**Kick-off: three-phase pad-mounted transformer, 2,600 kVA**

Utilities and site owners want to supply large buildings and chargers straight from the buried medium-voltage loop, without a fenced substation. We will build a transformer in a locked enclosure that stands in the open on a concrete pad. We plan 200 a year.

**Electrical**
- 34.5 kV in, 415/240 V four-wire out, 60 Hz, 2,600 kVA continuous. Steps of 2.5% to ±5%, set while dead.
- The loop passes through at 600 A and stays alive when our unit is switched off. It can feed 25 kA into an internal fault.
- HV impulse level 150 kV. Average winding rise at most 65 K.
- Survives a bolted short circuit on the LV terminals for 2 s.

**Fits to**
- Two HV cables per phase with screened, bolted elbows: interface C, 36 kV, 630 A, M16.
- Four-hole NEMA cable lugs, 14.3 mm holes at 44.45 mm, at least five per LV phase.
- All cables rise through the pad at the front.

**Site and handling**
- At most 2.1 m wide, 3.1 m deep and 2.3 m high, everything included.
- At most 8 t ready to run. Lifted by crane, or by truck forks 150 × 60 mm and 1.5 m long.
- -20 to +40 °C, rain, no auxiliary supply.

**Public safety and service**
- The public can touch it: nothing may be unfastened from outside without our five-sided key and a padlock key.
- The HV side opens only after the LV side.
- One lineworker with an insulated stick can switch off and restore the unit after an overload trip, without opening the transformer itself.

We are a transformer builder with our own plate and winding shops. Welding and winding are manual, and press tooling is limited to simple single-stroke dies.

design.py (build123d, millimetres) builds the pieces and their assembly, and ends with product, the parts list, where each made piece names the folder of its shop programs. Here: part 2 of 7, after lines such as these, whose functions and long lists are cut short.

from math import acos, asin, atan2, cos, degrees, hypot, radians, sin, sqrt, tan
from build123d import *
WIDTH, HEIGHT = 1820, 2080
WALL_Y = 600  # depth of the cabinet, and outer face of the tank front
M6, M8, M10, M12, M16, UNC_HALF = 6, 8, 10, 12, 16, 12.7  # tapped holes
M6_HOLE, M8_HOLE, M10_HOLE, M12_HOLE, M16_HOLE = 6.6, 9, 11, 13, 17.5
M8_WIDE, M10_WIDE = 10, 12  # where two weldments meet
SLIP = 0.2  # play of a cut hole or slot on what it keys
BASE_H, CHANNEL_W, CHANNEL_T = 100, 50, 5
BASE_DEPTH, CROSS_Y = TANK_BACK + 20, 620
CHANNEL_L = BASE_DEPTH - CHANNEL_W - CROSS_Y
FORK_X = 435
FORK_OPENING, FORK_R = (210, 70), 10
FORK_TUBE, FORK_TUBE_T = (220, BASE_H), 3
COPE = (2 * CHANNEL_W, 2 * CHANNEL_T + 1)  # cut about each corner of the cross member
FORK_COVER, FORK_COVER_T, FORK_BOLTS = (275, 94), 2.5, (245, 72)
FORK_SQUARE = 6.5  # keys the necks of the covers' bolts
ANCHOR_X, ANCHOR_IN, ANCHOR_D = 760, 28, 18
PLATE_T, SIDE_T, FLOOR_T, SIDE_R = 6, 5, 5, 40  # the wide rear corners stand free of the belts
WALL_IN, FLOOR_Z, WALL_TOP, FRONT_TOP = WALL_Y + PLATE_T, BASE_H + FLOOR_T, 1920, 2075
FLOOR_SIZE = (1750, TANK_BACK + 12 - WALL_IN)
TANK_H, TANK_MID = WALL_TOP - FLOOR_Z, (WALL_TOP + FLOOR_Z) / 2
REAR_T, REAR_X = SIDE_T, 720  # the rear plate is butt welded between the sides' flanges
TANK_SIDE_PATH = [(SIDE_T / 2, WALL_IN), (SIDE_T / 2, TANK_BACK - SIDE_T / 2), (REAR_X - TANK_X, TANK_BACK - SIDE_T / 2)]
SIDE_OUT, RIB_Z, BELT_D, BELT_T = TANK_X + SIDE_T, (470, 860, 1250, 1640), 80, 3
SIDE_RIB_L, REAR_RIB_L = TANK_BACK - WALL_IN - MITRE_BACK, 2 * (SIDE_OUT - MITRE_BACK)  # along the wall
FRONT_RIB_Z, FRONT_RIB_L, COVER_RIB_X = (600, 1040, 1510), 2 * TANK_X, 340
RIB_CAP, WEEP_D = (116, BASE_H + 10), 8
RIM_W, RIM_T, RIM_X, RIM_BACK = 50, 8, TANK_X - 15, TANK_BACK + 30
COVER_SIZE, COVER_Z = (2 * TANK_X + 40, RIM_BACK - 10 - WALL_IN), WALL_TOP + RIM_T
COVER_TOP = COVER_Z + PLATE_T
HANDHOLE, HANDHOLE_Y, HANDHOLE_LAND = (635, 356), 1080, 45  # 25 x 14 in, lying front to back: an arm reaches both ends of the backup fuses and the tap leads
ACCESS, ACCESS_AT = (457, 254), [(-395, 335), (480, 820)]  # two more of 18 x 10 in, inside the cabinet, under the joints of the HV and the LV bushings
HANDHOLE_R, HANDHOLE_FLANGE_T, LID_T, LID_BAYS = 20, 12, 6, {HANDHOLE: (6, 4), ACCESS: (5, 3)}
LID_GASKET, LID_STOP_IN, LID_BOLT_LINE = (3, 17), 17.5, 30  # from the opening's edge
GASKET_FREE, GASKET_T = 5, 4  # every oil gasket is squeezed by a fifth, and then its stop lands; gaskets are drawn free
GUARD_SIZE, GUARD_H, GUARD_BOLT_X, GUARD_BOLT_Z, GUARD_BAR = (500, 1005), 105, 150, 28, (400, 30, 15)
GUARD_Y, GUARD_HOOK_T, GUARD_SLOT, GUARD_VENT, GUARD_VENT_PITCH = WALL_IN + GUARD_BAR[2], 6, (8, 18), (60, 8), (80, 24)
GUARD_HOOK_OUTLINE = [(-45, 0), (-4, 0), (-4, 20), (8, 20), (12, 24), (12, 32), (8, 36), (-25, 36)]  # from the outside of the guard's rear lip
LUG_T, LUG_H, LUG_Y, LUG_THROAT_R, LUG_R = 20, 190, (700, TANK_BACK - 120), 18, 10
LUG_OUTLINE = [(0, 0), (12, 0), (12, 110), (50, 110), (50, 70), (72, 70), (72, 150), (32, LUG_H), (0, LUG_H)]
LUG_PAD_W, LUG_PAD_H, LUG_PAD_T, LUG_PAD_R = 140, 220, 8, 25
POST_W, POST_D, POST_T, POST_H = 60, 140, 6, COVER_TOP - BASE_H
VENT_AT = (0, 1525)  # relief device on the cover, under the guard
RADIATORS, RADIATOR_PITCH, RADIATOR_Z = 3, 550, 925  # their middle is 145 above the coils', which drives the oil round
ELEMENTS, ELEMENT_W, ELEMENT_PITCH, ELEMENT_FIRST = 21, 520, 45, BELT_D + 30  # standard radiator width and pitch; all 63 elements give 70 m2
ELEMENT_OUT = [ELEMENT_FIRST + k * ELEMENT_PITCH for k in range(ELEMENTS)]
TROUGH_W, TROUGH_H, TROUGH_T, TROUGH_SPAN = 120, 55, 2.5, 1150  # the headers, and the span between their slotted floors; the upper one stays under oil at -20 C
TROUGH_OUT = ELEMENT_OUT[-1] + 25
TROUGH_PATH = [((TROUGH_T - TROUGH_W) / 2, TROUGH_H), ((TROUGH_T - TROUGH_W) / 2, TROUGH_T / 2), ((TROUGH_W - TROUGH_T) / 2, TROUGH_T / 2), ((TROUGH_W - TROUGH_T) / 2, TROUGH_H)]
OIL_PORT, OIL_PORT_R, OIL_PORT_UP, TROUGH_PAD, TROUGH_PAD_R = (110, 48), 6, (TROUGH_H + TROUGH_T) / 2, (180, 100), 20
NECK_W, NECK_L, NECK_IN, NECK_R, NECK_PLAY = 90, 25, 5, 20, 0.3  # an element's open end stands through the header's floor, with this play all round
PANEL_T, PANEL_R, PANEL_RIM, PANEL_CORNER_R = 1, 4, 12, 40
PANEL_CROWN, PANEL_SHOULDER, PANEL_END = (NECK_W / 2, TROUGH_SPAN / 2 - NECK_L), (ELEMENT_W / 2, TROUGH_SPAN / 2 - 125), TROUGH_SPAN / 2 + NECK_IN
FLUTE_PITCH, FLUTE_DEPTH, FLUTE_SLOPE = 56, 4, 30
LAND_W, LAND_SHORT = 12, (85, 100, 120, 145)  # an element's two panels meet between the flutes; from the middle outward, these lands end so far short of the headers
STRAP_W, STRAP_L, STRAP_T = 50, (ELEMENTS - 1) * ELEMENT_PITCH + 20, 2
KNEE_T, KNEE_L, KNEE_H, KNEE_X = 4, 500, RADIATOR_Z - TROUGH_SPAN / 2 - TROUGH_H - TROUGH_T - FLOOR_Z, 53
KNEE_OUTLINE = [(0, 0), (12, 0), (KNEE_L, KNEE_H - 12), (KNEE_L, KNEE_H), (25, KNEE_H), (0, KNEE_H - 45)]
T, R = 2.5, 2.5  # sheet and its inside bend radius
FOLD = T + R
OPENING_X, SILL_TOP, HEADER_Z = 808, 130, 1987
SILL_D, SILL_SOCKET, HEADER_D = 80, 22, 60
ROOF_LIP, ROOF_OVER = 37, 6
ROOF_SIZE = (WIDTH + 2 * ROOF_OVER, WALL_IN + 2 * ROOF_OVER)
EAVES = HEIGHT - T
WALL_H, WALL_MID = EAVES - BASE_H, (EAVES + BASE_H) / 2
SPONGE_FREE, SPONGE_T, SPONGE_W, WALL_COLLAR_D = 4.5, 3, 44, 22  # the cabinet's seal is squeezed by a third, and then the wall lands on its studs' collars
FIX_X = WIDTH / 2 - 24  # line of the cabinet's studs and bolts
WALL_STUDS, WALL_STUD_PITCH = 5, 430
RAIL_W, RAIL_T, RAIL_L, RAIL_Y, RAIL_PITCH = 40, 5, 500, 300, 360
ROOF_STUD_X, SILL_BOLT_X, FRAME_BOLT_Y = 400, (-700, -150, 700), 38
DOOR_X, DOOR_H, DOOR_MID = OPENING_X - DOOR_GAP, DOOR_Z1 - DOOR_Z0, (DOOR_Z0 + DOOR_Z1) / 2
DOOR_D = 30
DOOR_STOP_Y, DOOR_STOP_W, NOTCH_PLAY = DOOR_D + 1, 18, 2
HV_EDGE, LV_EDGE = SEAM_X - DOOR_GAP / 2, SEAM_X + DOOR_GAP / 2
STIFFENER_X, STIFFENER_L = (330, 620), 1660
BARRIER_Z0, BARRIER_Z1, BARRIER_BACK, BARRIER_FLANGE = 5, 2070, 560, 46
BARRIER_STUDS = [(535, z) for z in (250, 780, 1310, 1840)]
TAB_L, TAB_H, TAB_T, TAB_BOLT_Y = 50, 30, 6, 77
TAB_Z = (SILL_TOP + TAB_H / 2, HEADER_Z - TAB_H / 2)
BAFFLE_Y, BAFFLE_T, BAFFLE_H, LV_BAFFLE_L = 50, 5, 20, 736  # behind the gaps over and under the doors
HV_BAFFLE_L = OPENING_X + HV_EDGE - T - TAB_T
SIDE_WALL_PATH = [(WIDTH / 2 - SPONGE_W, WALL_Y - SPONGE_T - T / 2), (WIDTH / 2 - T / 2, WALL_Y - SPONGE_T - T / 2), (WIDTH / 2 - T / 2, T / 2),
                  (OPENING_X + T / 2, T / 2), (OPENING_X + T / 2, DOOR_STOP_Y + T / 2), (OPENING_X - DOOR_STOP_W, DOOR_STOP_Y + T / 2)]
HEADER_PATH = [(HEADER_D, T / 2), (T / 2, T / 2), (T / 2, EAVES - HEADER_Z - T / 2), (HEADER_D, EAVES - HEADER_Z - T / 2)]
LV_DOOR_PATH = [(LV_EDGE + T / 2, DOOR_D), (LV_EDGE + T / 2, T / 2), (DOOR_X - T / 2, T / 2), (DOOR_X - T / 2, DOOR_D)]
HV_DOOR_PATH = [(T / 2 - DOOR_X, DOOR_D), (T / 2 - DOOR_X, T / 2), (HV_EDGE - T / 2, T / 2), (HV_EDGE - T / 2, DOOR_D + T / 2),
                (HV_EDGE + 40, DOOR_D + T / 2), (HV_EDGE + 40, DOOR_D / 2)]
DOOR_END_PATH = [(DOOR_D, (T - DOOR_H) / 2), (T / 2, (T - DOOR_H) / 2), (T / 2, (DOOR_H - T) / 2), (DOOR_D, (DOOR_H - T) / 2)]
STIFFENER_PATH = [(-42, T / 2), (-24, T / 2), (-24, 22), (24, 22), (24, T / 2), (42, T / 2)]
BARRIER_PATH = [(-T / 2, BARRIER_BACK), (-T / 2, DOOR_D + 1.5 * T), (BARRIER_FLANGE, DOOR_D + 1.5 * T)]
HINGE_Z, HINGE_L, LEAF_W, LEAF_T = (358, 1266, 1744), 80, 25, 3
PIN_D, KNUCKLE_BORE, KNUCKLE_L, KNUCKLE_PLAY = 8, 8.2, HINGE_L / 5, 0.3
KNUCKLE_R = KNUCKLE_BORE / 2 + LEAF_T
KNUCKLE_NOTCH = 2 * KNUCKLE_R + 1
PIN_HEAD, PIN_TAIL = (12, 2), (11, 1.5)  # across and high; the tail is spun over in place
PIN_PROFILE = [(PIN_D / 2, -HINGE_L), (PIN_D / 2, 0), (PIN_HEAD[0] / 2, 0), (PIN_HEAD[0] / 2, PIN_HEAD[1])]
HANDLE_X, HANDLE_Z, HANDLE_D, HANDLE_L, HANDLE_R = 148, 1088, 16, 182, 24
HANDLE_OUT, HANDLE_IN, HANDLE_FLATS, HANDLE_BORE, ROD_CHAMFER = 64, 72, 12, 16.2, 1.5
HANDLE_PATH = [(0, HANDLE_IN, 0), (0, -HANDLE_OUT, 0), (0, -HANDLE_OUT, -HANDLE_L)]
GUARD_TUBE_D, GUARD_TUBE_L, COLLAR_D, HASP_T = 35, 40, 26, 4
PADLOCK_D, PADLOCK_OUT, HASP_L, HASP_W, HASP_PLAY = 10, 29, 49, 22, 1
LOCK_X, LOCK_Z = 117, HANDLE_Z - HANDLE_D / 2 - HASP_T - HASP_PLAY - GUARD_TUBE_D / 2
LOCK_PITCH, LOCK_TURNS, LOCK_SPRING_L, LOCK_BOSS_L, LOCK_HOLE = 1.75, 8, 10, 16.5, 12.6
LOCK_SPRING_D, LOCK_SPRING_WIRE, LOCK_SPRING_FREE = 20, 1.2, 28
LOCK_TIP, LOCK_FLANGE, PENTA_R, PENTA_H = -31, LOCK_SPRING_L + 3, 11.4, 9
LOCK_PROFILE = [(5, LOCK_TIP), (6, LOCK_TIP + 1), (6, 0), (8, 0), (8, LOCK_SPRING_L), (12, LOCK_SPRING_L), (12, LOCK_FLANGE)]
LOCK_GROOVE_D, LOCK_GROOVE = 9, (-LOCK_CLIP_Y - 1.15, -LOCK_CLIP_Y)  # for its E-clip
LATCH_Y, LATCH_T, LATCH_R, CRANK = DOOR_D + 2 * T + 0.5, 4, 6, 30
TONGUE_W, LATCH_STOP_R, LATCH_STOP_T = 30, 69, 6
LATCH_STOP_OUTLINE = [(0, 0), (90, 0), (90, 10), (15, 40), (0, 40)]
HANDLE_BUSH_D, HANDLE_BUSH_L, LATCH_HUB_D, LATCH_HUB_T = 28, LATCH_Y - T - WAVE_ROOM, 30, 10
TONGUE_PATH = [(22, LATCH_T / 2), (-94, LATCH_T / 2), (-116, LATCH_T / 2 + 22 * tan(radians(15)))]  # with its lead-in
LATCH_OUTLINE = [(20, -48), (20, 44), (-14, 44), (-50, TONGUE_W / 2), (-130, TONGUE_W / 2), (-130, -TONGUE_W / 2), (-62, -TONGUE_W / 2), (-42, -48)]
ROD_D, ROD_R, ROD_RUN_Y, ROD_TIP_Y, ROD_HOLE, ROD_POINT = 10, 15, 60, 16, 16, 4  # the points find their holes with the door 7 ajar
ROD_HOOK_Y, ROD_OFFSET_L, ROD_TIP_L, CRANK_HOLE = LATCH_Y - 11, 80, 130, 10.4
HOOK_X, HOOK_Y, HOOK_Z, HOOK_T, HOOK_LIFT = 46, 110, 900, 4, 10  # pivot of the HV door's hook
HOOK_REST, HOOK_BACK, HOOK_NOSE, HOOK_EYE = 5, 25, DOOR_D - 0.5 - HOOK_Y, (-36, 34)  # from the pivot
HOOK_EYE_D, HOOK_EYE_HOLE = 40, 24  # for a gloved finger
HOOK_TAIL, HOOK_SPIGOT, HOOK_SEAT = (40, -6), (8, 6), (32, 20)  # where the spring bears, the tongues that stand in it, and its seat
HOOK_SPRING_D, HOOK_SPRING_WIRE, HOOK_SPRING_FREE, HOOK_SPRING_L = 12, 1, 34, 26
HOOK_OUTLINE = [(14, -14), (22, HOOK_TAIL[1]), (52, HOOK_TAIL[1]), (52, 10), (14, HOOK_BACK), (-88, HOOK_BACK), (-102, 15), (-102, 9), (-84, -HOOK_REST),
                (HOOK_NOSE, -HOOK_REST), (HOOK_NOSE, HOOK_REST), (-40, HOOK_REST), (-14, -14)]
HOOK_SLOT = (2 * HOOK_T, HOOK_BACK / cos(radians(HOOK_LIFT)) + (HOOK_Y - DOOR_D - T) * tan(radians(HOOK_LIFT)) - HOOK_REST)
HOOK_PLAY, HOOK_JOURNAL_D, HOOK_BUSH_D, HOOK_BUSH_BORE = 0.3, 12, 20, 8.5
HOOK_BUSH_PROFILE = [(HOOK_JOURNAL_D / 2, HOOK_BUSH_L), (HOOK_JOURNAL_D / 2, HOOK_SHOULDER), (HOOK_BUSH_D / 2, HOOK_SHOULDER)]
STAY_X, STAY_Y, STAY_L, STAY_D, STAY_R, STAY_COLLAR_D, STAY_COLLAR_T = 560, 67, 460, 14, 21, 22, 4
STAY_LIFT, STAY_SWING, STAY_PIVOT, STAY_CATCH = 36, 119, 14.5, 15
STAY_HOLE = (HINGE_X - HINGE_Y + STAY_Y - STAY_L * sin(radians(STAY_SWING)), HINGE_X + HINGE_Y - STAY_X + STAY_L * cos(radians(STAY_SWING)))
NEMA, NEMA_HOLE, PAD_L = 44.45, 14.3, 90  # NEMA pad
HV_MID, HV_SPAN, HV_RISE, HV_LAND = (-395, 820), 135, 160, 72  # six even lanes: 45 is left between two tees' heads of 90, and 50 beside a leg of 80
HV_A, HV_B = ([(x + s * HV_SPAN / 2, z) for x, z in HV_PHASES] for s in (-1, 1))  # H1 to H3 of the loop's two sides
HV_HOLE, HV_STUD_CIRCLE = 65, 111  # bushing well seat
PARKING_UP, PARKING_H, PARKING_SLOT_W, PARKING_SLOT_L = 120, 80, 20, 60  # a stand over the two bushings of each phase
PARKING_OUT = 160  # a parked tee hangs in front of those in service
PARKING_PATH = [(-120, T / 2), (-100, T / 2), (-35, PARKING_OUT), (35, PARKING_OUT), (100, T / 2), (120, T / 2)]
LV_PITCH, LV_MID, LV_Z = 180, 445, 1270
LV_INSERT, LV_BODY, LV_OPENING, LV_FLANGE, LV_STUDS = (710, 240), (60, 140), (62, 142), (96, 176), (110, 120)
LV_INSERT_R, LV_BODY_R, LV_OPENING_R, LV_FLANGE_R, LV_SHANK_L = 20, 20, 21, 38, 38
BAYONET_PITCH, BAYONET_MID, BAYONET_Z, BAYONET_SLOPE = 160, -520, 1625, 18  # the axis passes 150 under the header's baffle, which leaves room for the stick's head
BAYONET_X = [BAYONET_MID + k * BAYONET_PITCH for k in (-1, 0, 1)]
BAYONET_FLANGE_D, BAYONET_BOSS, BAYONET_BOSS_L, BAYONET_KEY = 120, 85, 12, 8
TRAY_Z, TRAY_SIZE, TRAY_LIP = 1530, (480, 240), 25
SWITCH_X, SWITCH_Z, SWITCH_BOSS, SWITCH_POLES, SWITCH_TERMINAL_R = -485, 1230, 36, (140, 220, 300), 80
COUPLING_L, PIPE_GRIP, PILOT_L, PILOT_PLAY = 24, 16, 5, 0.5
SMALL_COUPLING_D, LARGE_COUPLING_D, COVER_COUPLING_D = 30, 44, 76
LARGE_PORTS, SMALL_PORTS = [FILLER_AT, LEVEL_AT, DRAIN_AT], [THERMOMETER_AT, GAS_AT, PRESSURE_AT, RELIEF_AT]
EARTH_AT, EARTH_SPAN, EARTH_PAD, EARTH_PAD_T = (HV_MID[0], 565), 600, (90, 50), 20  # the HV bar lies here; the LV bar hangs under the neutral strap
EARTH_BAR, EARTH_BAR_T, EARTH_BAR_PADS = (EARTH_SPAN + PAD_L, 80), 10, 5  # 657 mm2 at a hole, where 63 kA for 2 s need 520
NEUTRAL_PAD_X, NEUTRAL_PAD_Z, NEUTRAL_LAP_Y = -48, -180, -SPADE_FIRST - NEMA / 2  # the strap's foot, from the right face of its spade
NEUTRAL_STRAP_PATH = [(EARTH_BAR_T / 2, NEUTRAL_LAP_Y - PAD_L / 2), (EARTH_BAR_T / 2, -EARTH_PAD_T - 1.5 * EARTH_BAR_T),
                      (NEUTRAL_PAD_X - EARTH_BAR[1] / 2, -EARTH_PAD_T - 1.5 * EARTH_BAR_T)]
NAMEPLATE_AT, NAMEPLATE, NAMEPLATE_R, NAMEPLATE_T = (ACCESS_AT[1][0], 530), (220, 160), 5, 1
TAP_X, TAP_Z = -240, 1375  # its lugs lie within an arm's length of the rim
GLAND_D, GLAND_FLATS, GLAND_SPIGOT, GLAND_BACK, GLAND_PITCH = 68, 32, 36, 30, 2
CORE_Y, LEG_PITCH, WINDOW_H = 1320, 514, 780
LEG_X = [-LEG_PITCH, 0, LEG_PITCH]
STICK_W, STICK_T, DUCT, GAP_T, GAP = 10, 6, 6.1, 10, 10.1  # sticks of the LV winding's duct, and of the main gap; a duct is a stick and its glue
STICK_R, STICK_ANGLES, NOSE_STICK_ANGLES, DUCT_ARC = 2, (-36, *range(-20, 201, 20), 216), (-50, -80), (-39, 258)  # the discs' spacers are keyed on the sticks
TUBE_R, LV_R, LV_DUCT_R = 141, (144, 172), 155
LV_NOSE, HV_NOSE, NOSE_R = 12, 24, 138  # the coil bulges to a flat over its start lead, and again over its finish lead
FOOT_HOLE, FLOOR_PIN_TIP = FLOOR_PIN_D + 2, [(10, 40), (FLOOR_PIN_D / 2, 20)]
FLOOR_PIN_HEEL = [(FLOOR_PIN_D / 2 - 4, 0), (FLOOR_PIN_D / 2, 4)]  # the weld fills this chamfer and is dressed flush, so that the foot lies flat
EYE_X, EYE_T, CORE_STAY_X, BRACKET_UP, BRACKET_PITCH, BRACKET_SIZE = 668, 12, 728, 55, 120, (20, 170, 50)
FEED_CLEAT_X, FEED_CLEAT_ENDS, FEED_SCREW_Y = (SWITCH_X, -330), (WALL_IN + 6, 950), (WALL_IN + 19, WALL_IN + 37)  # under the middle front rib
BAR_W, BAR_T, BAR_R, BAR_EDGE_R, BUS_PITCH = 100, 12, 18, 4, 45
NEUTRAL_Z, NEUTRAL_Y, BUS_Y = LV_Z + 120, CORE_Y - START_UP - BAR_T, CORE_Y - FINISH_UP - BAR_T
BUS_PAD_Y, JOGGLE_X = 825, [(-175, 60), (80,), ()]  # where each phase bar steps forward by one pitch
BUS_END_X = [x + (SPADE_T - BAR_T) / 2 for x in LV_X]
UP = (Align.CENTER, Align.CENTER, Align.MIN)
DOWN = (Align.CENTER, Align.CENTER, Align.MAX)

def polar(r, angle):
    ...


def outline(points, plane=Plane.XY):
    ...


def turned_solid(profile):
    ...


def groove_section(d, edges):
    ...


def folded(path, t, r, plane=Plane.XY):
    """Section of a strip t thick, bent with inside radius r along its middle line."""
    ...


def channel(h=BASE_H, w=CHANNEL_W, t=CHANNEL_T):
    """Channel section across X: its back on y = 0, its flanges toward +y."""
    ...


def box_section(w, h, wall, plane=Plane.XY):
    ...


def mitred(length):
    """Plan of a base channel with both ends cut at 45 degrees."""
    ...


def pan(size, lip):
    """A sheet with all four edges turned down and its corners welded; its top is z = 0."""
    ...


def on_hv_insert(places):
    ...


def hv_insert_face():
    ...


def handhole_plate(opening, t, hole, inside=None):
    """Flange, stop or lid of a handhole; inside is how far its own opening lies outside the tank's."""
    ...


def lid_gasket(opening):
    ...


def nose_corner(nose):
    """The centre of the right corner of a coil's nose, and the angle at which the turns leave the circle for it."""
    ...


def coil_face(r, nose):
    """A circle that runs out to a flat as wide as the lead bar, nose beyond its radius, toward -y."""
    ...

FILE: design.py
def lv_section():
    """An oil duct runs round all but the lead side, where pressboard packing beds the finish lead flush."""
    outer, inner = coil_face(LV_R[1], HV_NOSE), coil_face(LV_R[0], LV_NOSE)
    with BuildSketch() as sketch:
        add(outer)
        add(inner, mode=Mode.SUBTRACT)
        with Locations((0, -LV_R[1] - HV_NOSE)):
            Rectangle(BAR_W, 2 * BAR_T, mode=Mode.SUBTRACT)
        with BuildLine():
            near = CenterArc((0, 0), LV_DUCT_R, *DUCT_ARC)
            far = CenterArc((0, 0), LV_DUCT_R + DUCT, *DUCT_ARC)
            Line(near @ 0, far @ 0)
            Line(near @ 1, far @ 1)
        make_face(mode=Mode.SUBTRACT)
    return sketch.sketch


def stick_places(r, nose=None):
    """Places on a layer of a coil, with x outward: round the circle, and on over the nose."""
    places = [Rot(0, 0, a) * Pos(r, 0) for a in STICK_ANGLES]
    if nose:
        centre, leave = nose_corner(nose)
        side = [((centre + Vector(*polar(NOSE_R, leave))) / 2, leave), *[(centre, a) for a in NOSE_STICK_ANGLES]]
        places += [Pos(s * c.X, c.Y) * Rot(0, 0, s * (a + 90) - 90) * Pos(r - NOSE_R, 0) for s in (1, -1) for c, a in side]
        places.append(Rot(0, 0, -90) * Pos(r + nose, 0))
    return places


def double_d(d, flats, plane=Plane.XY):
    with BuildSketch(plane) as sketch:
        Circle(d / 2)
        Rectangle(flats, d + 1, mode=Mode.INTERSECT)
    return sketch.sketch


def hook_slot(z, play=0):
    """The way of the HV door's hook, whose pivot lies at z, in the plane of the door's channel."""
    with BuildSketch(Plane.XZ.offset(-DOOR_D)) as sketch:
        with Locations((HOOK_X, z + HOOK_REST + HOOK_SLOT[1] / 2)):
            RectangleRounded(*(size + 2 * play for size in HOOK_SLOT), 1.5)
    return sketch.sketch


def nema_places(y, columns=2):
    """NEMA pad: (y, z) of two rows of holes through a bar that stands on edge along y."""
    return [(y + (k - (columns - 1) / 2) * NEMA, s * NEMA / 2) for k in range(columns) for s in (-1, 1)]


def nema_holes(y, columns=2):
    with BuildSketch(Plane.YZ) as sketch:
        with Locations(*nema_places(y, columns)):
            Circle(NEMA_HOLE / 2)
    return sketch.sketch


def bus_path(phase):
    """Middle line of a phase bar in plan, from its lap on the coil's lead; it steps forward to pass the bars on its right."""
    joggles = [(x - LEG_X[phase] + e * BUS_PITCH, -(k + e) * BUS_PITCH) for k, x in enumerate(JOGGLE_X[phase]) for e in (0, 1)]
    x = BUS_END_X[phase + 1] - LEG_X[phase]
    return [(-BAR_W / 2, 0), *joggles, (x, -len(JOGGLE_X[phase]) * BUS_PITCH), (x, BUS_PAD_Y - PAD_L / 2 - BUS_Y)]


def bus_ties(phase):
    """Where a rod ties the bar to a coil's leads: at its lap, and X1 again in front of the middle coil."""
    return [(0, 0)] if phase else [(0, 0), (LEG_PITCH, -BUS_PITCH)]


def rod_path(length):
    """A latch rod: hook, run, and the offset tip."""
    return [(0, ROD_HOOK_Y, 0), (0, ROD_RUN_Y, 0), (0, ROD_RUN_Y, length - ROD_TIP_L - ROD_OFFSET_L), (0, ROD_TIP_Y, length - ROD_TIP_L), (0, ROD_TIP_Y, length)]


# ================================================================ base
def make_base_rear():
    with BuildPart() as p:
        extrude(channel(), WIDTH / 2, both=True)
        extrude(mitred(WIDTH), BASE_H, both=True, mode=Mode.INTERSECT)
    return p.part


def make_base_front():
    beam = make_base_rear()
    with BuildPart() as p:
        add(beam)
        with BuildSketch(Plane.XZ):
            with GridLocations(2 * FORK_X, 0, 2, 1):
                RectangleRounded(*FORK_OPENING, FORK_R)
                with GridLocations(*FORK_BOLTS, 2, 2):
                    Circle(M8_HOLE / 2)
        extrude(amount=-CHANNEL_T, mode=Mode.SUBTRACT)
        with Locations((-ANCHOR_X, ANCHOR_IN), (ANCHOR_X, ANCHOR_IN)):
            Cylinder(ANCHOR_D / 2, BASE_H, align=DOWN, mode=Mode.SUBTRACT)
        with Locations(*[(x, FRAME_BOLT_Y) for x in SILL_BOLT_X]):
            Cylinder(M8_HOLE / 2, BASE_H, align=UP, mode=Mode.SUBTRACT)
    return p.part


def make_base_side():
    with BuildPart() as p:
        extrude(channel(), BASE_DEPTH / 2, both=True)
        extrude(mitred(BASE_DEPTH), BASE_H, both=True, mode=Mode.INTERSECT)
        with Locations((RAIL_Y - BASE_DEPTH / 2, WIDTH / 2 - FIX_X)), GridLocations(RAIL_PITCH, 0, 2, 1):
            Hole(M8_HOLE / 2)  # in both flanges: turned over, it serves the other side
    return p.part


def make_base_cross():
    with BuildPart() as p:
        extrude(channel(), WIDTH / 2 - CHANNEL_T, both=True)
        with BuildSketch(Plane.XZ):
            with GridLocations(2 * FORK_X, 0, 2, 1):
                RectangleRounded(*FORK_OPENING, FORK_R)
            with GridLocations(WIDTH, BASE_H, 2, 2):  # coped into the side channels
                Rectangle(*COPE)
        extrude(amount=-CHANNEL_W, mode=Mode.SUBTRACT)
        with Locations((-ANCHOR_X, ANCHOR_IN), (ANCHOR_X, ANCHOR_IN)):
            Cylinder(ANCHOR_D / 2, BASE_H, align=DOWN, mode=Mode.SUBTRACT)
    return p.part


def make_tank_channel():
    with BuildPart() as p:
        extrude(channel(), CHANNEL_L / 2, both=True)
    return p.part


def make_fork_tube():
    """Carries the floor under the core's feet, and runs under the whole tank; but a fork of 1500 ends less than 200 past the centre of gravity, too little for a safe lift."""
    with BuildPart() as p:
        extrude(box_section(*FORK_TUBE, FORK_TUBE_T), CHANNEL_L)
    return p.part


def make_fork_cover():
    """Its bolts have plain round heads, and their nuts lie inside the locked cabinet."""
    with BuildPart() as p:
        with BuildSketch():
            RectangleRounded(*FORK_COVER, 4)
            with GridLocations(*FORK_BOLTS, 2, 2):
                Rectangle(FORK_SQUARE, FORK_SQUARE, mode=Mode.SUBTRACT)
        extrude(amount=FORK_COVER_T)
    return p.part


# ================================================================ tank
def make_tank_floor():
    with BuildPart() as p:
        Box(*FLOOR_SIZE, FLOOR_T, align=UP)
    return p.part


def make_tank_front():
    """Seen from the cabinet, with y the height over the pad. It is also the cabinet's back."""
    keyed_hole, hv_opening = double_d(SWITCH_BOSS + PILOT_PLAY, GLAND_FLATS + PILOT_PLAY), hv_insert_face()
    with BuildPart() as p:
        with BuildSketch():
            with Locations((0, (BASE_H + FRONT_TOP) / 2)):
                Rectangle(WIDTH, FRONT_TOP - BASE_H)
            with Locations(HV_MID):
                add(hv_opening, mode=Mode.SUBTRACT)
            with Locations((LV_MID, LV_Z)):
                RectangleRounded(*LV_INSERT, LV_INSERT_R, mode=Mode.SUBTRACT)
            with Locations(*ACCESS_AT):
                RectangleRounded(*ACCESS, HANDHOLE_R, mode=Mode.SUBTRACT)
            with Locations(*[(x, BAYONET_Z) for x in BAYONET_X]):
                Circle((BAYONET_BOSS + 0.5) / 2, mode=Mode.SUBTRACT)
                with Locations((0, -BAYONET_BOSS / 2)):  # keys the housing at its slope
                    Rectangle(BAYONET_KEY, BAYONET_KEY)
            with Locations((SWITCH_X, SWITCH_Z), (TAP_X, TAP_Z)):
                add(keyed_hole, mode=Mode.SUBTRACT)
            with Locations(*LARGE_PORTS):
                Circle((LARGE_COUPLING_D + PILOT_PLAY) / 2, mode=Mode.SUBTRACT)
            with Locations(*SMALL_PORTS):
                Circle((SMALL_COUPLING_D + PILOT_PLAY) / 2, mode=Mode.SUBTRACT)
            with Locations((0, COVER_TOP + GUARD_BOLT_Z)), GridLocations(2 * GUARD_BOLT_X, 0, 2, 1):
                Circle(M10_HOLE / 2, mode=Mode.SUBTRACT)
        extrude(amount=-PLATE_T)
    return p.part


def make_hv_insert():
    """Non-magnetic, since each bushing carries the loop's 600 A."""
    with BuildPart() as p:
        extrude(hv_insert_face(), -PLATE_T)
        with Locations(*on_hv_insert(HV_A + HV_B)):
            Hole(HV_HOLE / 2)
    return p.part


def make_lv_insert():
    """Non-magnetic, so that no steel ring closes round one phase."""
    with BuildPart() as p:
        with BuildSketch():
            RectangleRounded(*LV_INSERT, LV_INSERT_R)
            with GridLocations(LV_PITCH, 0, 4, 1):
                RectangleRounded(*LV_OPENING, LV_OPENING_R, mode=Mode.SUBTRACT)
        extrude(amount=-PLATE_T)
    return p.part


def make_tank_side():
    with BuildPart() as p:
        extrude(folded(TANK_SIDE_PATH, SIDE_T, SIDE_R), TANK_H / 2, both=True)
    return p.part


def make_tank_rear():
    with BuildPart() as p:
        with BuildSketch():
            Rectangle(2 * REAR_X, TANK_H)
            with Locations((0, RADIATOR_Z - TANK_MID)), GridLocations(RADIATOR_PITCH, TROUGH_SPAN + 2 * OIL_PORT_UP, RADIATORS, 2):
                RectangleRounded(*OIL_PORT, OIL_PORT_R, mode=Mode.SUBTRACT)
        extrude(amount=REAR_T)
    return p.part


def belt_tube(plan):
    """A box tube along x that lies on the tank's wall, y = 0, sawn to this plan."""
    with BuildPart() as p:
        extrude(box_section(BELT_D, BASE_H, BELT_T, Plane.YZ.shift_origin((0, BELT_D / 2, 0))), WIDTH, both=True)
        extrude(outline(plan), BASE_H, both=True, mode=Mode.INTERSECT)
    return p.part


def make_rear_rib():
    """Mitred to two side ribs, it makes a belt that carries its moment round the corners without the tank's wall."""
    x = REAR_RIB_L / 2
    tube = belt_tube([(-x, 0), (x, 0), (x + BELT_D, BELT_D), (-x - BELT_D, BELT_D)])
    with BuildPart() as p:
        add(tube)
        with Locations((0, BELT_D / 2)):
            Cylinder(WEEP_D / 2, BASE_H, align=DOWN, mode=Mode.SUBTRACT)
    return p.part


def make_side_rib():
    """Turned over, it serves the other side."""
    return belt_tube([(0, 0), (SIDE_RIB_L, 0), (SIDE_RIB_L + BELT_D, BELT_D), (0, BELT_D)])


def make_rib_cap():
    """Stands in a belt's mitre, and both tubes are welded to it all round; the side rib breathes through its hole."""
    with BuildPart() as p:
        Box(*RIB_CAP, SIDE_T, align=UP)
        Hole(WEEP_D / 2)
    return p.part


def make_front_rib():
    with BuildPart() as p:
        extrude(channel(), FRONT_RIB_L / 2, both=True)
        with Locations((0, CHANNEL_W / 2)):
            Hole(WEEP_D / 2)  # lets air out and oil in
    return p.part


def feed_screw_places():
    return [(-x, WALL_IN + CHANNEL_W - y) for x in FEED_CLEAT_X for y in FEED_SCREW_Y]


def make_middle_rib():
    """The front rib that carries the feed cleats."""
    rib = make_front_rib()
    with BuildPart() as p:
        add(rib)
        with Locations(*feed_screw_places()):
            Cylinder(M6 / 2, BASE_H, align=DOWN, mode=Mode.SUBTRACT)
    return p.part


def make_front_post():
    """Stiffens the tank front and carries the barrier."""
    with BuildPart() as p:
        extrude(box_section(POST_W, POST_D, POST_T), POST_H)
    return p.part


def make_rim_side():
    with BuildPart() as p:
        Box(RIM_W, RIM_BACK - WALL_IN, RIM_T)
    return p.part


def make_rim_cross():
    with BuildPart() as p:
        Box(2 * RIM_X, RIM_W, RIM_T)
    return p.part


def make_lifting_lug():
    with BuildPart() as p:
        with BuildSketch() as hook:
            Polygon(*LUG_OUTLINE, align=None)
            fillet([v for v in hook.vertices() if (round(v.X), round(v.Y)) in LUG_OUTLINE[2:4]], LUG_THROAT_R)
            fillet([v for v in hook.vertices() if (round(v.X), round(v.Y)) in LUG_OUTLINE[4:8]], LUG_R)
        extrude(amount=LUG_T / 2, both=True)
    return p.part


def make_lug_pad():
    """Spreads a lifting lug's load over the tank's side; its origin is the middle of its top edge."""
    with BuildPart() as p:
        with BuildSketch(Plane.YZ) as face:
            Rectangle(LUG_PAD_W, LUG_PAD_H, align=(Align.CENTER, Align.MAX))
            fillet(face.vertices().group_by(Axis.Y)[0], LUG_PAD_R)
        extrude(amount=LUG_PAD_T / 2, both=True)
    return p.part


def make_tank_cover():
    """Its origin is the middle of its front edge."""
    with BuildPart() as p:
        with BuildSketch():
            Rectangle(*COVER_SIZE, align=(Align.CENTER, Align.MIN))
            with Locations((0, HANDHOLE_Y - WALL_IN)):
                RectangleRounded(*HANDHOLE, HANDHOLE_R, rotation=90, mode=Mode.SUBTRACT)
            with Locations((VENT_AT[0], VENT_AT[1] - WALL_IN)):
                Circle((COVER_COUPLING_D + PILOT_PLAY) / 2, mode=Mode.SUBTRACT)
        extrude(amount=PLATE_T)
    return p.part


def make_handhole_flange():
    return handhole_plate(HANDHOLE, HANDHOLE_FLANGE_T, M10, 0)


def make_handhole_gasket():
    return lid_gasket(HANDHOLE)


def make_gasket_stop():
    """A frame round the gasket, on which the lid lands."""
    return handhole_plate(HANDHOLE, GASKET_T, M10_HOLE, LID_STOP_IN)


def make_handhole_lid():
    return handhole_plate(HANDHOLE, LID_T, M10_HOLE)


def make_access_flange():
    return handhole_plate(ACCESS, HANDHOLE_FLANGE_T, M10, 0)


def make_access_gasket():
    return lid_gasket(ACCESS)


def make_access_stop():
    return handhole_plate(ACCESS, GASKET_T, M10_HOLE, LID_STOP_IN)


def make_access_lid():
    return handhole_plate(ACCESS, LID_T, M10_HOLE)


def make_handhole_guard():
    """Covers the lid and the relief device. It slides forward onto two hooks, and is bolted from inside the cabinet."""
    with BuildPart() as p:
        add(pan(GUARD_SIZE, GUARD_H))
        with BuildSketch(Plane.XZ):
            with Locations((0, GUARD_BOLT_Z - GUARD_H)), GridLocations(2 * GUARD_BOLT_X, 0, 2, 1):
                Circle(M10_WIDE / 2)
        extrude(amount=GUARD_SIZE[1], mode=Mode.SUBTRACT)
        with BuildSketch(Plane.XZ):
            with Locations((0, GUARD_BOLT_Z - GUARD_H)):
                with GridLocations(2 * GUARD_BOLT_X, 0, 2, 1):
                    Rectangle(*GUARD_SLOT)
                with GridLocations(*GUARD_VENT_PITCH, 3, 2):  # the relief device blows out to the rear
                    SlotOverall(*GUARD_VENT)
        extrude(amount=-GUARD_SIZE[1], mode=Mode.SUBTRACT)
    return p.part


def make_guard_bar():
    with BuildPart() as p:
        Box(*GUARD_BAR, align=UP)
        with GridLocations(2 * GUARD_BOLT_X, 0, 2, 1):
            Hole(M10 / 2)
    return p.part


def make_guard_hook():
    with BuildPart() as p:
        extrude(outline(GUARD_HOOK_OUTLINE), GUARD_HOOK_T / 2, both=True)
    return p.part


def make_earth_pad():
    with BuildPart() as p:
        with BuildSketch():
            Rectangle(*EARTH_PAD)
            with GridLocations(NEMA, 0, 2, 1):
                Circle(UNC_HALF / 2, mode=Mode.SUBTRACT)  # NEMA two-hole pad, 1/2-13 UNC
        extrude(amount=EARTH_PAD_T)
    return p.part


def make_earth_bar():
    with BuildPart() as p:
        with BuildSketch():
            Rectangle(*EARTH_BAR)
            with GridLocations(EARTH_SPAN / (EARTH_BAR_PADS - 1), 0, EARTH_BAR_PADS, 1), GridLocations(NEMA, 0, 2, 1):
                Circle(NEMA_HOLE / 2, mode=Mode.SUBTRACT)
        extrude(amount=EARTH_BAR_T)
    return p.part


def make_neutral_strap():
    """Joins the X0 spade to the LV earth bar; 614 mm2 at its holes carry 63 kA for 2 s."""
    with BuildPart() as p:
        extrude(folded(NEUTRAL_STRAP_PATH, EARTH_BAR_T, 1.5 * EARTH_BAR_T, Plane.XY.offset(NEUTRAL_PAD_Z)), PAD_L / 2, both=True)
        with BuildSketch(Plane.YZ):
            with Locations((NEUTRAL_LAP_Y, PAD_L / 2)):
                RectangleRounded(PAD_L, PAD_L / 2 - NEUTRAL_PAD_Z, 2 * EARTH_BAR_T, align=(Align.CENTER, Align.MAX))
            with Locations(*nema_places(NEUTRAL_LAP_Y)):
                Circle(NEMA_HOLE / 2, mode=Mode.SUBTRACT)
        extrude(amount=EARTH_BAR_T)
        with Locations(Plane.XZ.shift_origin((NEUTRAL_PAD_X, 0, NEUTRAL_PAD_Z))), GridLocations(0, NEMA, 1, 2):
            Hole(NEMA_HOLE / 2)
    return p.part


def make_parking_stand():
    with BuildPart() as p:
        extrude(folded(PARKING_PATH, T, R, Plane.XZ), PARKING_H / 2, both=True)
        with BuildSketch():
            with Locations((0, PARKING_H / 2)):
                SlotOverall(2 * PARKING_SLOT_L, PARKING_SLOT_W, rotation=90)
        extrude(amount=PARKING_OUT + T, mode=Mode.SUBTRACT)
    return p.part


def make_drip_tray():
    """Keeps the oil that runs off a drawn fuse from the rubber elbows below."""
    return pan(TRAY_SIZE, TRAY_LIP)


def make_nameplate():
    with BuildPart() as p:
        with BuildSketch():
            RectangleRounded(*NAMEPLATE, NAMEPLATE_R)
        extrude(amount=NAMEPLATE_T)
    return p.part


def make_floor_pin():
    with BuildPart() as p:
        revolve(turned_solid(FLOOR_PIN_HEEL + FLOOR_PIN_TIP[::-1]))
    return p.part


def make_core_bracket():
    """A pad on the tank's side; its origin is the middle of the face that the stay is bolted to."""
    with BuildPart() as p:
        Box(*BRACKET_SIZE, align=(Align.MIN, Align.CENTER, Align.CENTER))
        with Locations(Plane.YZ), GridLocations(BRACKET_PITCH, 0, 2, 1):
            Hole(M12 / 2)
    return p.part


# ================================================================ radiators: welded on, since nothing outside the cabinet may unbolt
def panel_face(run_on=0):
    """The outline as trimmed; the pressed form runs on beyond the necks, so that trimming opens them."""
    half = [PANEL_SHOULDER, PANEL_CROWN, (NECK_W / 2, PANEL_END + run_on)]
    top = [*half, *[(-x, y) for x, y in half[::-1]]]
    with BuildSketch() as sketch:
        Polygon(*top, *[(-x, -y) for x, y in top], align=None)
        for (_, y), r in zip(half, (PANEL_CORNER_R, NECK_R, min(run_on, PANEL_CORNER_R))):
            if r:
                fillet([v for v in sketch.vertices() if abs(abs(v.Y) - y) < 0.001], r)
    return sketch.sketch


def panel_form(skin):
    """All that lies under a panel's oil side (skin 0), or under its air side (skin PANEL_T)."""
    face, shift, flank = panel_face(PANEL_CORNER_R + NECK_IN), skin * tan(radians(FLUTE_SLOPE / 2)), FLUTE_DEPTH / tan(radians(FLUTE_SLOPE))
    with BuildPart() as p:
        with Locations((0, 0, skin)):
            Box(ELEMENT_W + 2 * PANEL_CORNER_R, 2 * (PANEL_END + 2 * PANEL_CORNER_R), PANEL_CORNER_R + skin, align=DOWN)
        with BuildSketch(Plane.XY.offset(skin)):
            add(face)
            offset(amount=shift - PANEL_RIM)
        extrude(amount=FLUTE_DEPTH, taper=90 - FLUTE_SLOPE)
        with BuildSketch(Plane.XY.offset(skin + FLUTE_DEPTH).reverse()):
            for k, short in enumerate(LAND_SHORT):
                with GridLocations((2 * k + 1) * FLUTE_PITCH, 0, 2, 1):
                    SlotCenterToCenter(TROUGH_SPAN - 2 * short - LAND_W, LAND_W + 2 * (flank - shift), rotation=90)
        extrude(amount=FLUTE_DEPTH, taper=90 - FLUTE_SLOPE, mode=Mode.SUBTRACT)
        for level, r in ((skin + FLUTE_DEPTH, PANEL_R + skin), (skin, PANEL_R + PANEL_T - skin)):
            fillet([e for e in p.edges() if abs((e @ 0.5).Z - level) < 0.001 and abs((e @ 0).X) < ELEMENT_W / 2], r)
    return p.part


def make_radiator_panel():
    """Half an element: nine flutes between two open necks, with a flat rim for the seam weld."""
    outside, inside = panel_form(PANEL_T), panel_form(0)
    with BuildPart() as p:
        extrude(panel_face(), 2 * FLUTE_DEPTH, both=True)
        add(outside, mode=Mode.INTERSECT)
        add(inside, mode=Mode.SUBTRACT)
    return p.part


def make_radiator_header():
    """An open trough along z, with z = 0 on the tank's outer face. The necks are welded into its slots from inside, before its lid goes on."""
    flank = FLUTE_DEPTH / tan(radians(FLUTE_SLOPE))
    half = [(NECK_W / 2, PANEL_T), (NECK_W / 2 - PANEL_RIM, PANEL_T), (NECK_W / 2 - PANEL_RIM - flank, PANEL_T + FLUTE_DEPTH)]
    side = [*half, *[(-x, z) for x, z in half[::-1]]]
    with BuildPart() as p:
        extrude(folded(TROUGH_PATH, TROUGH_T, TROUGH_T, Plane.XY.offset(REAR_T)), TROUGH_OUT - REAR_T, dir=(0, 0, 1))
        with BuildSketch(Plane.XZ):
            with Locations(*[(0, z) for z in ELEMENT_OUT]):
                Polygon(*side, *[(-x, -z) for x, z in side], align=None)
            offset(amount=NECK_PLAY, kind=Kind.INTERSECTION)
        extrude(amount=-TROUGH_T, mode=Mode.SUBTRACT)
    return p.part


def make_header_lid():
    with BuildPart() as p:
        Box(TROUGH_W - TROUGH_T, TROUGH_OUT - REAR_T, TROUGH_T, align=UP)
    return p.part


def make_header_cap():
    with BuildPart() as p:
        with BuildSketch():
            RectangleRounded(TROUGH_W - TROUGH_T, TROUGH_H, TROUGH_T)
        extrude(amount=SIDE_T)
    return p.part


def make_header_pad():
    """Spreads the radiator's overhanging weight over the tank's rear; the header butts on it, and may stand 2 off its port."""
    with BuildPart() as p:
        with BuildSketch():
            RectangleRounded(*TROUGH_PAD, TROUGH_PAD_R)
            RectangleRounded(*OIL_PORT, OIL_PORT_R, mode=Mode.SUBTRACT)
        extrude(amount=REAR_T)
    return p.part


def make_radiator_knee():
    """Two stand on the floor's edge under each lower header, and carry the radiator's overhang."""
    with BuildPart() as p:
        extrude(outline(KNEE_OUTLINE), KNEE_T / 2, both=True)
    return p.part


def make_radiator_strap():
    """Keeps the elements at their pitch, and from humming."""
    with BuildPart() as p:
        Box(STRAP_W, STRAP_L, STRAP_T, align=UP)
    return p.part


# ================================================================ cabinet
def make_side_wall():
    """Rear flange, side, stile, jamb and door stop in one sheet; turned over, it serves the other side."""
    with BuildPart() as p:
        extrude(folded(SIDE_WALL_PATH, T, R), WALL_H / 2, both=True)
        with Locations(*[(OPENING_X, DOOR_STOP_Y - R, s * WALL_H / 2) for s in (1, -1)]):  # the stop ends short of header and sill
            Box(3 * DOOR_STOP_W, DOOR_D, 2 * (EAVES - HEADER_Z + NOTCH_PLAY), align=(Align.CENTER, Align.MIN, Align.CENTER), mode=Mode.SUBTRACT)
        with BuildSketch(Plane.XZ.offset(-WALL_Y)):
            with Locations((FIX_X, 0)), GridLocations(0, WALL_STUD_PITCH, 1, WALL_STUDS):
                Circle(M10_WIDE / 2)
        extrude(amount=SPONGE_T + FOLD, mode=Mode.SUBTRACT)
    return p.part


def make_wall_rail():
    with BuildPart() as p:
        Box(RAIL_W, RAIL_L, RAIL_T, align=UP)
        with Locations((FIX_X - WIDTH / 2 + T + RAIL_W / 2, 0)), GridLocations(0, RAIL_PITCH, 1, 2):
            Hole(M8_WIDE / 2)
    return p.part


def make_wall_gasket():
    with BuildPart() as p:
        with BuildSketch():
            with Locations((WIDTH / 2 - FIX_X - SPONGE_W / 2, 0)):
                Rectangle(SPONGE_W, WALL_H - 2 * T)
            with GridLocations(0, WALL_STUD_PITCH, 1, WALL_STUDS):
                Circle((WALL_COLLAR_D + 1) / 2, mode=Mode.SUBTRACT)
        extrude(amount=SPONGE_FREE)
    return p.part


def make_header():
    with BuildPart() as p:
        extrude(folded(HEADER_PATH, T, R, Plane.YZ), OPENING_X, both=True)
        with Locations((HANDLE_X, ROD_TIP_Y)):
            Cylinder(ROD_HOLE / 2, 4 * T, mode=Mode.SUBTRACT)
        with Locations((0, FRAME_BOLT_Y, EAVES - HEADER_Z)), GridLocations(2 * ROOF_STUD_X, 0, 2, 1):
            Cylinder(M8_WIDE / 2, 4 * T, mode=Mode.SUBTRACT)
    return p.part


def make_sill():
    h = SILL_TOP - BASE_H
    with BuildPart() as p:
        extrude(box_section(SILL_D, h, T, Plane.YZ.shift_origin((0, SILL_D / 2, 0))), OPENING_X, both=True)
        with Locations(*[(x, FRAME_BOLT_Y) for x in SILL_BOLT_X]):
            Hole(M8_HOLE / 2)
            Cylinder(SILL_SOCKET / 2, h, align=UP, mode=Mode.SUBTRACT)  # the socket's way to the bolt
        with Locations((-STAY_X, STAY_Y), (STAY_X, STAY_Y)):
            Hole(STAY_PIVOT / 2)
        with Locations((STAY_L - STAY_X, STAY_Y), (STAY_X - STAY_L, STAY_Y)):  # the stays park here
            Cylinder(STAY_CATCH / 2, h, align=UP, mode=Mode.SUBTRACT)
        with Locations((HANDLE_X, ROD_TIP_Y)):
            Cylinder(ROD_HOLE / 2, h, align=UP, mode=Mode.SUBTRACT)
    return p.part


def baffle(length):
    """Stops driven rain, and a wire that is pushed past the door."""
    with BuildPart() as p:
        Box(length, BAFFLE_T, BAFFLE_H)
    return p.part


def make_hv_baffle():
    return baffle(HV_BAFFLE_L)


def make_lv_baffle():
    return baffle(LV_BAFFLE_L)


def make_roof():
    return pan(ROOF_SIZE, ROOF_LIP)

def make_barrier():
    with BuildPart() as p:
        extrude(folded(BARRIER_PATH, T, R, Plane.XY.offset(BARRIER_Z0)), BARRIER_Z1 - BARRIER_Z0, dir=(0, 0, 1))
        with BuildSketch(Plane.YZ):
            Rectangle(SILL_D + NOTCH_PLAY, SILL_TOP + NOTCH_PLAY, align=Align.MIN)
            with Locations((0, HEADER_Z - NOTCH_PLAY)):
                Rectangle(HEADER_D + NOTCH_PLAY, HEIGHT - HEADER_Z, align=Align.MIN)
            with Locations(*BARRIER_STUDS, *[(TAB_BOLT_Y, z) for z in TAB_Z]):
                Circle(M8_WIDE / 2)
            with Locations((HOOK_Y, HOOK_Z)):
                Circle(M8_HOLE / 2)
        extrude(amount=2 * BARRIER_FLANGE, both=True, mode=Mode.SUBTRACT)
        extrude(hook_slot(HOOK_Z).moved(Pos(-HV_EDGE, 0, 0)), -2 * T, mode=Mode.SUBTRACT)  # its ends stop the hook
    return p.part


def make_barrier_tab():
    with BuildPart() as p:
        with BuildSketch(Plane.YZ):
            with Locations(((TAB_H - TAB_L) / 2, 0)):
                Rectangle(TAB_L, TAB_H)
            Circle(M8_HOLE / 2, mode=Mode.SUBTRACT)
        extrude(amount=-TAB_T)
    return p.part


def make_lv_door():
    with BuildPart() as p:
        extrude(folded(LV_DOOR_PATH, T, R), DOOR_H / 2 - FOLD, both=True)
        extrude(folded(DOOR_END_PATH, T, R, Plane.YZ.offset((LV_EDGE + DOOR_X) / 2)), (DOOR_X - LV_EDGE) / 2 - FOLD, both=True)
        with Locations(*[((LV_EDGE + DOOR_X) / 2, (FOLD + DOOR_D) / 2, s * (DOOR_H - T) / 2) for s in (1, -1)]):  # end flanges close the corners
            Box(DOOR_X - LV_EDGE, DOOR_D - FOLD, T)
        with Locations((HANDLE_X, ROD_TIP_Y)):
            Hole(ROD_HOLE / 2)
        with Locations(STAY_HOLE):
            Cylinder(STAY_CATCH / 2, DOOR_H, align=DOWN, mode=Mode.SUBTRACT)
        with BuildSketch(Plane.XZ):
            with Locations((HANDLE_X, HANDLE_Z - DOOR_MID)):
                Circle((HANDLE_D + 1) / 2)
            with Locations((LOCK_X, LOCK_Z - DOOR_MID)):
                Circle(LOCK_HOLE / 2)
        extrude(amount=-T, mode=Mode.SUBTRACT)
    return p.part


def make_hv_door():
    """Its free edge is a channel, which the other door traps against the barrier."""
    with BuildPart() as p:
        extrude(folded(HV_DOOR_PATH, T, R), DOOR_H / 2 - FOLD, both=True)
        extrude(folded(DOOR_END_PATH, T, R, Plane.YZ.offset((HV_EDGE - DOOR_X) / 2)), (DOOR_X + HV_EDGE) / 2 - FOLD, both=True)
        with Locations(*[((HV_EDGE - DOOR_X) / 2, (FOLD + DOOR_D) / 2, s * (DOOR_H - T) / 2) for s in (1, -1)]):  # end flanges close the corners
            Box(DOOR_X + HV_EDGE, DOOR_D - FOLD, T)
        with Locations((-STAY_HOLE[0], STAY_HOLE[1])):
            Cylinder(STAY_CATCH / 2, DOOR_H, align=DOWN, mode=Mode.SUBTRACT)
        extrude(hook_slot(HOOK_Z - DOOR_MID, play=2), -T, mode=Mode.SUBTRACT)
    return p.part


def make_door_hook():
    """Keeps the HV door shut until it is lifted from the LV side. The closing door rides under its ramp, and the spring under its tail drops it in."""
    with BuildPart() as p:
        with BuildSketch(Plane.YZ) as face:
            Polygon(*HOOK_OUTLINE, align=None)
            fillet([v for v in face.vertices() if abs(v.X - HOOK_NOSE) > 1], 4)
            with Locations(HOOK_TAIL):
                Rectangle(*HOOK_SPIGOT, align=(Align.CENTER, Align.MAX))
            with Locations(HOOK_EYE):
                Circle(HOOK_EYE_D / 2)
                Circle(HOOK_EYE_HOLE / 2, mode=Mode.SUBTRACT)
            Circle((HOOK_JOURNAL_D + HOOK_PLAY) / 2, mode=Mode.SUBTRACT)
        extrude(amount=HOOK_T / 2, both=True)
    return p.part


def make_hook_spring():
    with BuildPart() as p:
        Cylinder(HOOK_SPRING_D / 2, HOOK_SPRING_L, align=UP)  # the coil's room as fitted
        Hole(HOOK_SPRING_D / 2 - HOOK_SPRING_WIRE)
    return p.part


def make_hook_seat():
    """Stands out from the barrier; its origin is the middle of the spring's lower end."""
    with BuildPart() as p:
        with BuildSketch():
            with Locations((HV_EDGE - HOOK_X, 0)):
                Rectangle(*HOOK_SEAT, align=(Align.MIN, Align.MAX))
            Rectangle(*HOOK_SPIGOT, align=(Align.CENTER, Align.MIN))
        extrude(amount=HOOK_T / 2, both=True)
    return p.part


def make_hook_bush():
    with BuildPart() as p:
        revolve(turned_solid([*HOOK_BUSH_PROFILE, (HOOK_BUSH_D / 2, 0)]))
        Hole(HOOK_BUSH_BORE / 2)
    return p.part


def make_door_stiffener():
    with BuildPart() as p:
        extrude(folded(STIFFENER_PATH, T, R), STIFFENER_L / 2, both=True)
    return p.part


def leaf_section():
    """A hinge leaf with its edge curled three quarters round the pin."""
    with BuildSketch() as sketch:
        Circle(KNUCKLE_R)
        Circle(KNUCKLE_BORE / 2, mode=Mode.SUBTRACT)
        Rectangle(LEAF_W, LEAF_W, align=Align.MIN, mode=Mode.SUBTRACT)
        with Locations((0, KNUCKLE_BORE / 2)):
            Rectangle(LEAF_W, LEAF_T, align=Align.MIN)
    return sketch.sketch


def make_frame_leaf():
    with BuildPart() as p:
        extrude(leaf_section(), HINGE_L / 2, both=True)
        with Locations(*[(0, 0, k * KNUCKLE_L) for k in (-1, 1)]):
            Box(KNUCKLE_NOTCH, LEAF_W, KNUCKLE_L, mode=Mode.SUBTRACT)
    return p.part


def make_door_leaf():
    with BuildPart() as p:
        extrude(leaf_section(), HINGE_L / 2, both=True)
        with Locations(*[(0, 0, k * KNUCKLE_L) for k in (-2, 0, 2)]):
            Box(KNUCKLE_NOTCH, LEAF_W, KNUCKLE_L + 2 * KNUCKLE_PLAY, mode=Mode.SUBTRACT)
    return p.part


def make_hinge_pin():
    """Riveted over under the last knuckle, so that it can't be drawn."""
    with BuildPart() as p:
        revolve(turned_solid(PIN_PROFILE))
        with Locations((0, 0, -HINGE_L)):
            Cylinder(PIN_TAIL[0] / 2, PIN_TAIL[1], align=DOWN)
    return p.part


def make_handle():
    with BuildPart() as p:
        with BuildLine():
            FilletPolyline(*HANDLE_PATH, radius=HANDLE_R)
        with BuildSketch(Plane.XZ.offset(-HANDLE_IN)):
            Circle(HANDLE_D / 2)  # M16 at the inner end
        sweep()
        chamfer(p.faces().filter_by(GeomType.PLANE).edges(), ROD_CHAMFER)
        with Locations((0, HANDLE_IN)), GridLocations(HANDLE_FLATS + HANDLE_D, 0, 2, 1):
            Box(HANDLE_D, 2 * (HANDLE_IN - LATCH_Y), HANDLE_D, mode=Mode.SUBTRACT)
    return p.part


def make_handle_collar():
    with BuildPart() as p:
        Cylinder(COLLAR_D / 2, HASP_T, align=UP)
        Hole(HANDLE_BORE / 2)
    return p.part


def make_padlock_lug():
    """Stands over the guard tube when the latch is shut; its origin is the padlock's hole."""
    with BuildPart() as p:
        with BuildSketch():
            with Locations(((HASP_L - HASP_W) / 2, 0)):
                RectangleRounded(HASP_L, HASP_W, HASP_T)
            Circle(PADLOCK_D / 2, mode=Mode.SUBTRACT)
        extrude(amount=HASP_T)
    return p.part


def make_handle_bush():
    with BuildPart() as p:
        Cylinder(HANDLE_BUSH_D / 2, HANDLE_BUSH_L, align=UP)
        Hole(HANDLE_BORE / 2)
    return p.part


def make_guard_tube():
    with BuildPart() as p:
        Cylinder(GUARD_TUBE_D / 2, GUARD_TUBE_L, align=UP)
        Hole(GUARD_TUBE_D / 2 - T)
        with Locations((0, 0, PADLOCK_OUT)):
            Cylinder(PADLOCK_D / 2, 2 * GUARD_TUBE_D, rotation=(90, 0, 0), mode=Mode.SUBTRACT)
    return p.part


def make_lock_bolt():
    """Five-sided head, a shoulder inside the spring, a groove for the clip that keeps it captive, and an M12 tip."""
    with BuildPart() as p:
        revolve(turned_solid(LOCK_PROFILE))
        revolve(groove_section(LOCK_GROOVE_D, LOCK_GROOVE), mode=Mode.SUBTRACT)
        with BuildSketch(Plane.XY.offset(LOCK_FLANGE)):
            RegularPolygon(PENTA_R, 5, rotation=90)
        extrude(amount=PENTA_H)
    return p.part


def make_lock_spring():
    with BuildPart() as p:
        Cylinder(LOCK_SPRING_D / 2, LOCK_SPRING_L, align=UP)  # the coil's room as fitted
        Hole(LOCK_SPRING_D / 2 - LOCK_SPRING_WIRE)
    return p.part


def make_latch_plate():
    lock = (LOCK_X - HANDLE_X, LOCK_Z - HANDLE_Z)
    with BuildPart() as p:
        extrude(folded(TONGUE_PATH, LATCH_T, LATCH_R), 2 * CRANK, both=True)
        with BuildSketch(Plane.XZ) as face:
            Polygon(*LATCH_OUTLINE, align=None)
            fillet(face.vertices(), LATCH_R)
            with Locations((0, CRANK), (0, -CRANK)):
                Circle(CRANK_HOLE / 2, mode=Mode.SUBTRACT)
            with Locations(lock):
                Circle(M12_HOLE / 2, mode=Mode.SUBTRACT)
        extrude(amount=CRANK, both=True, mode=Mode.INTERSECT)
        extrude(double_d(HANDLE_D + SLIP, HANDLE_FLATS + SLIP, Plane.XZ), CRANK, both=True, mode=Mode.SUBTRACT)
    return p.part


def make_latch_hub():
    """Lengthens the latch plate's seat on the handle's flats; the two are welded on a mandrel."""
    with BuildPart() as p:
        Cylinder(LATCH_HUB_D / 2, LATCH_HUB_T, align=UP)
        extrude(double_d(HANDLE_D + SLIP, HANDLE_FLATS + SLIP), LATCH_HUB_T, mode=Mode.SUBTRACT)
    return p.part


def make_latch_stop():
    """The tongue meets one at each end of its quarter turn; the long foot spreads the blow over the door's skin."""
    with BuildPart() as p:
        with BuildSketch() as face:
            Polygon(*LATCH_STOP_OUTLINE, align=None)
            fillet(face.vertices().sort_by(Axis.Y)[2:], 2)
        extrude(amount=LATCH_STOP_T / 2, both=True)
    return p.part
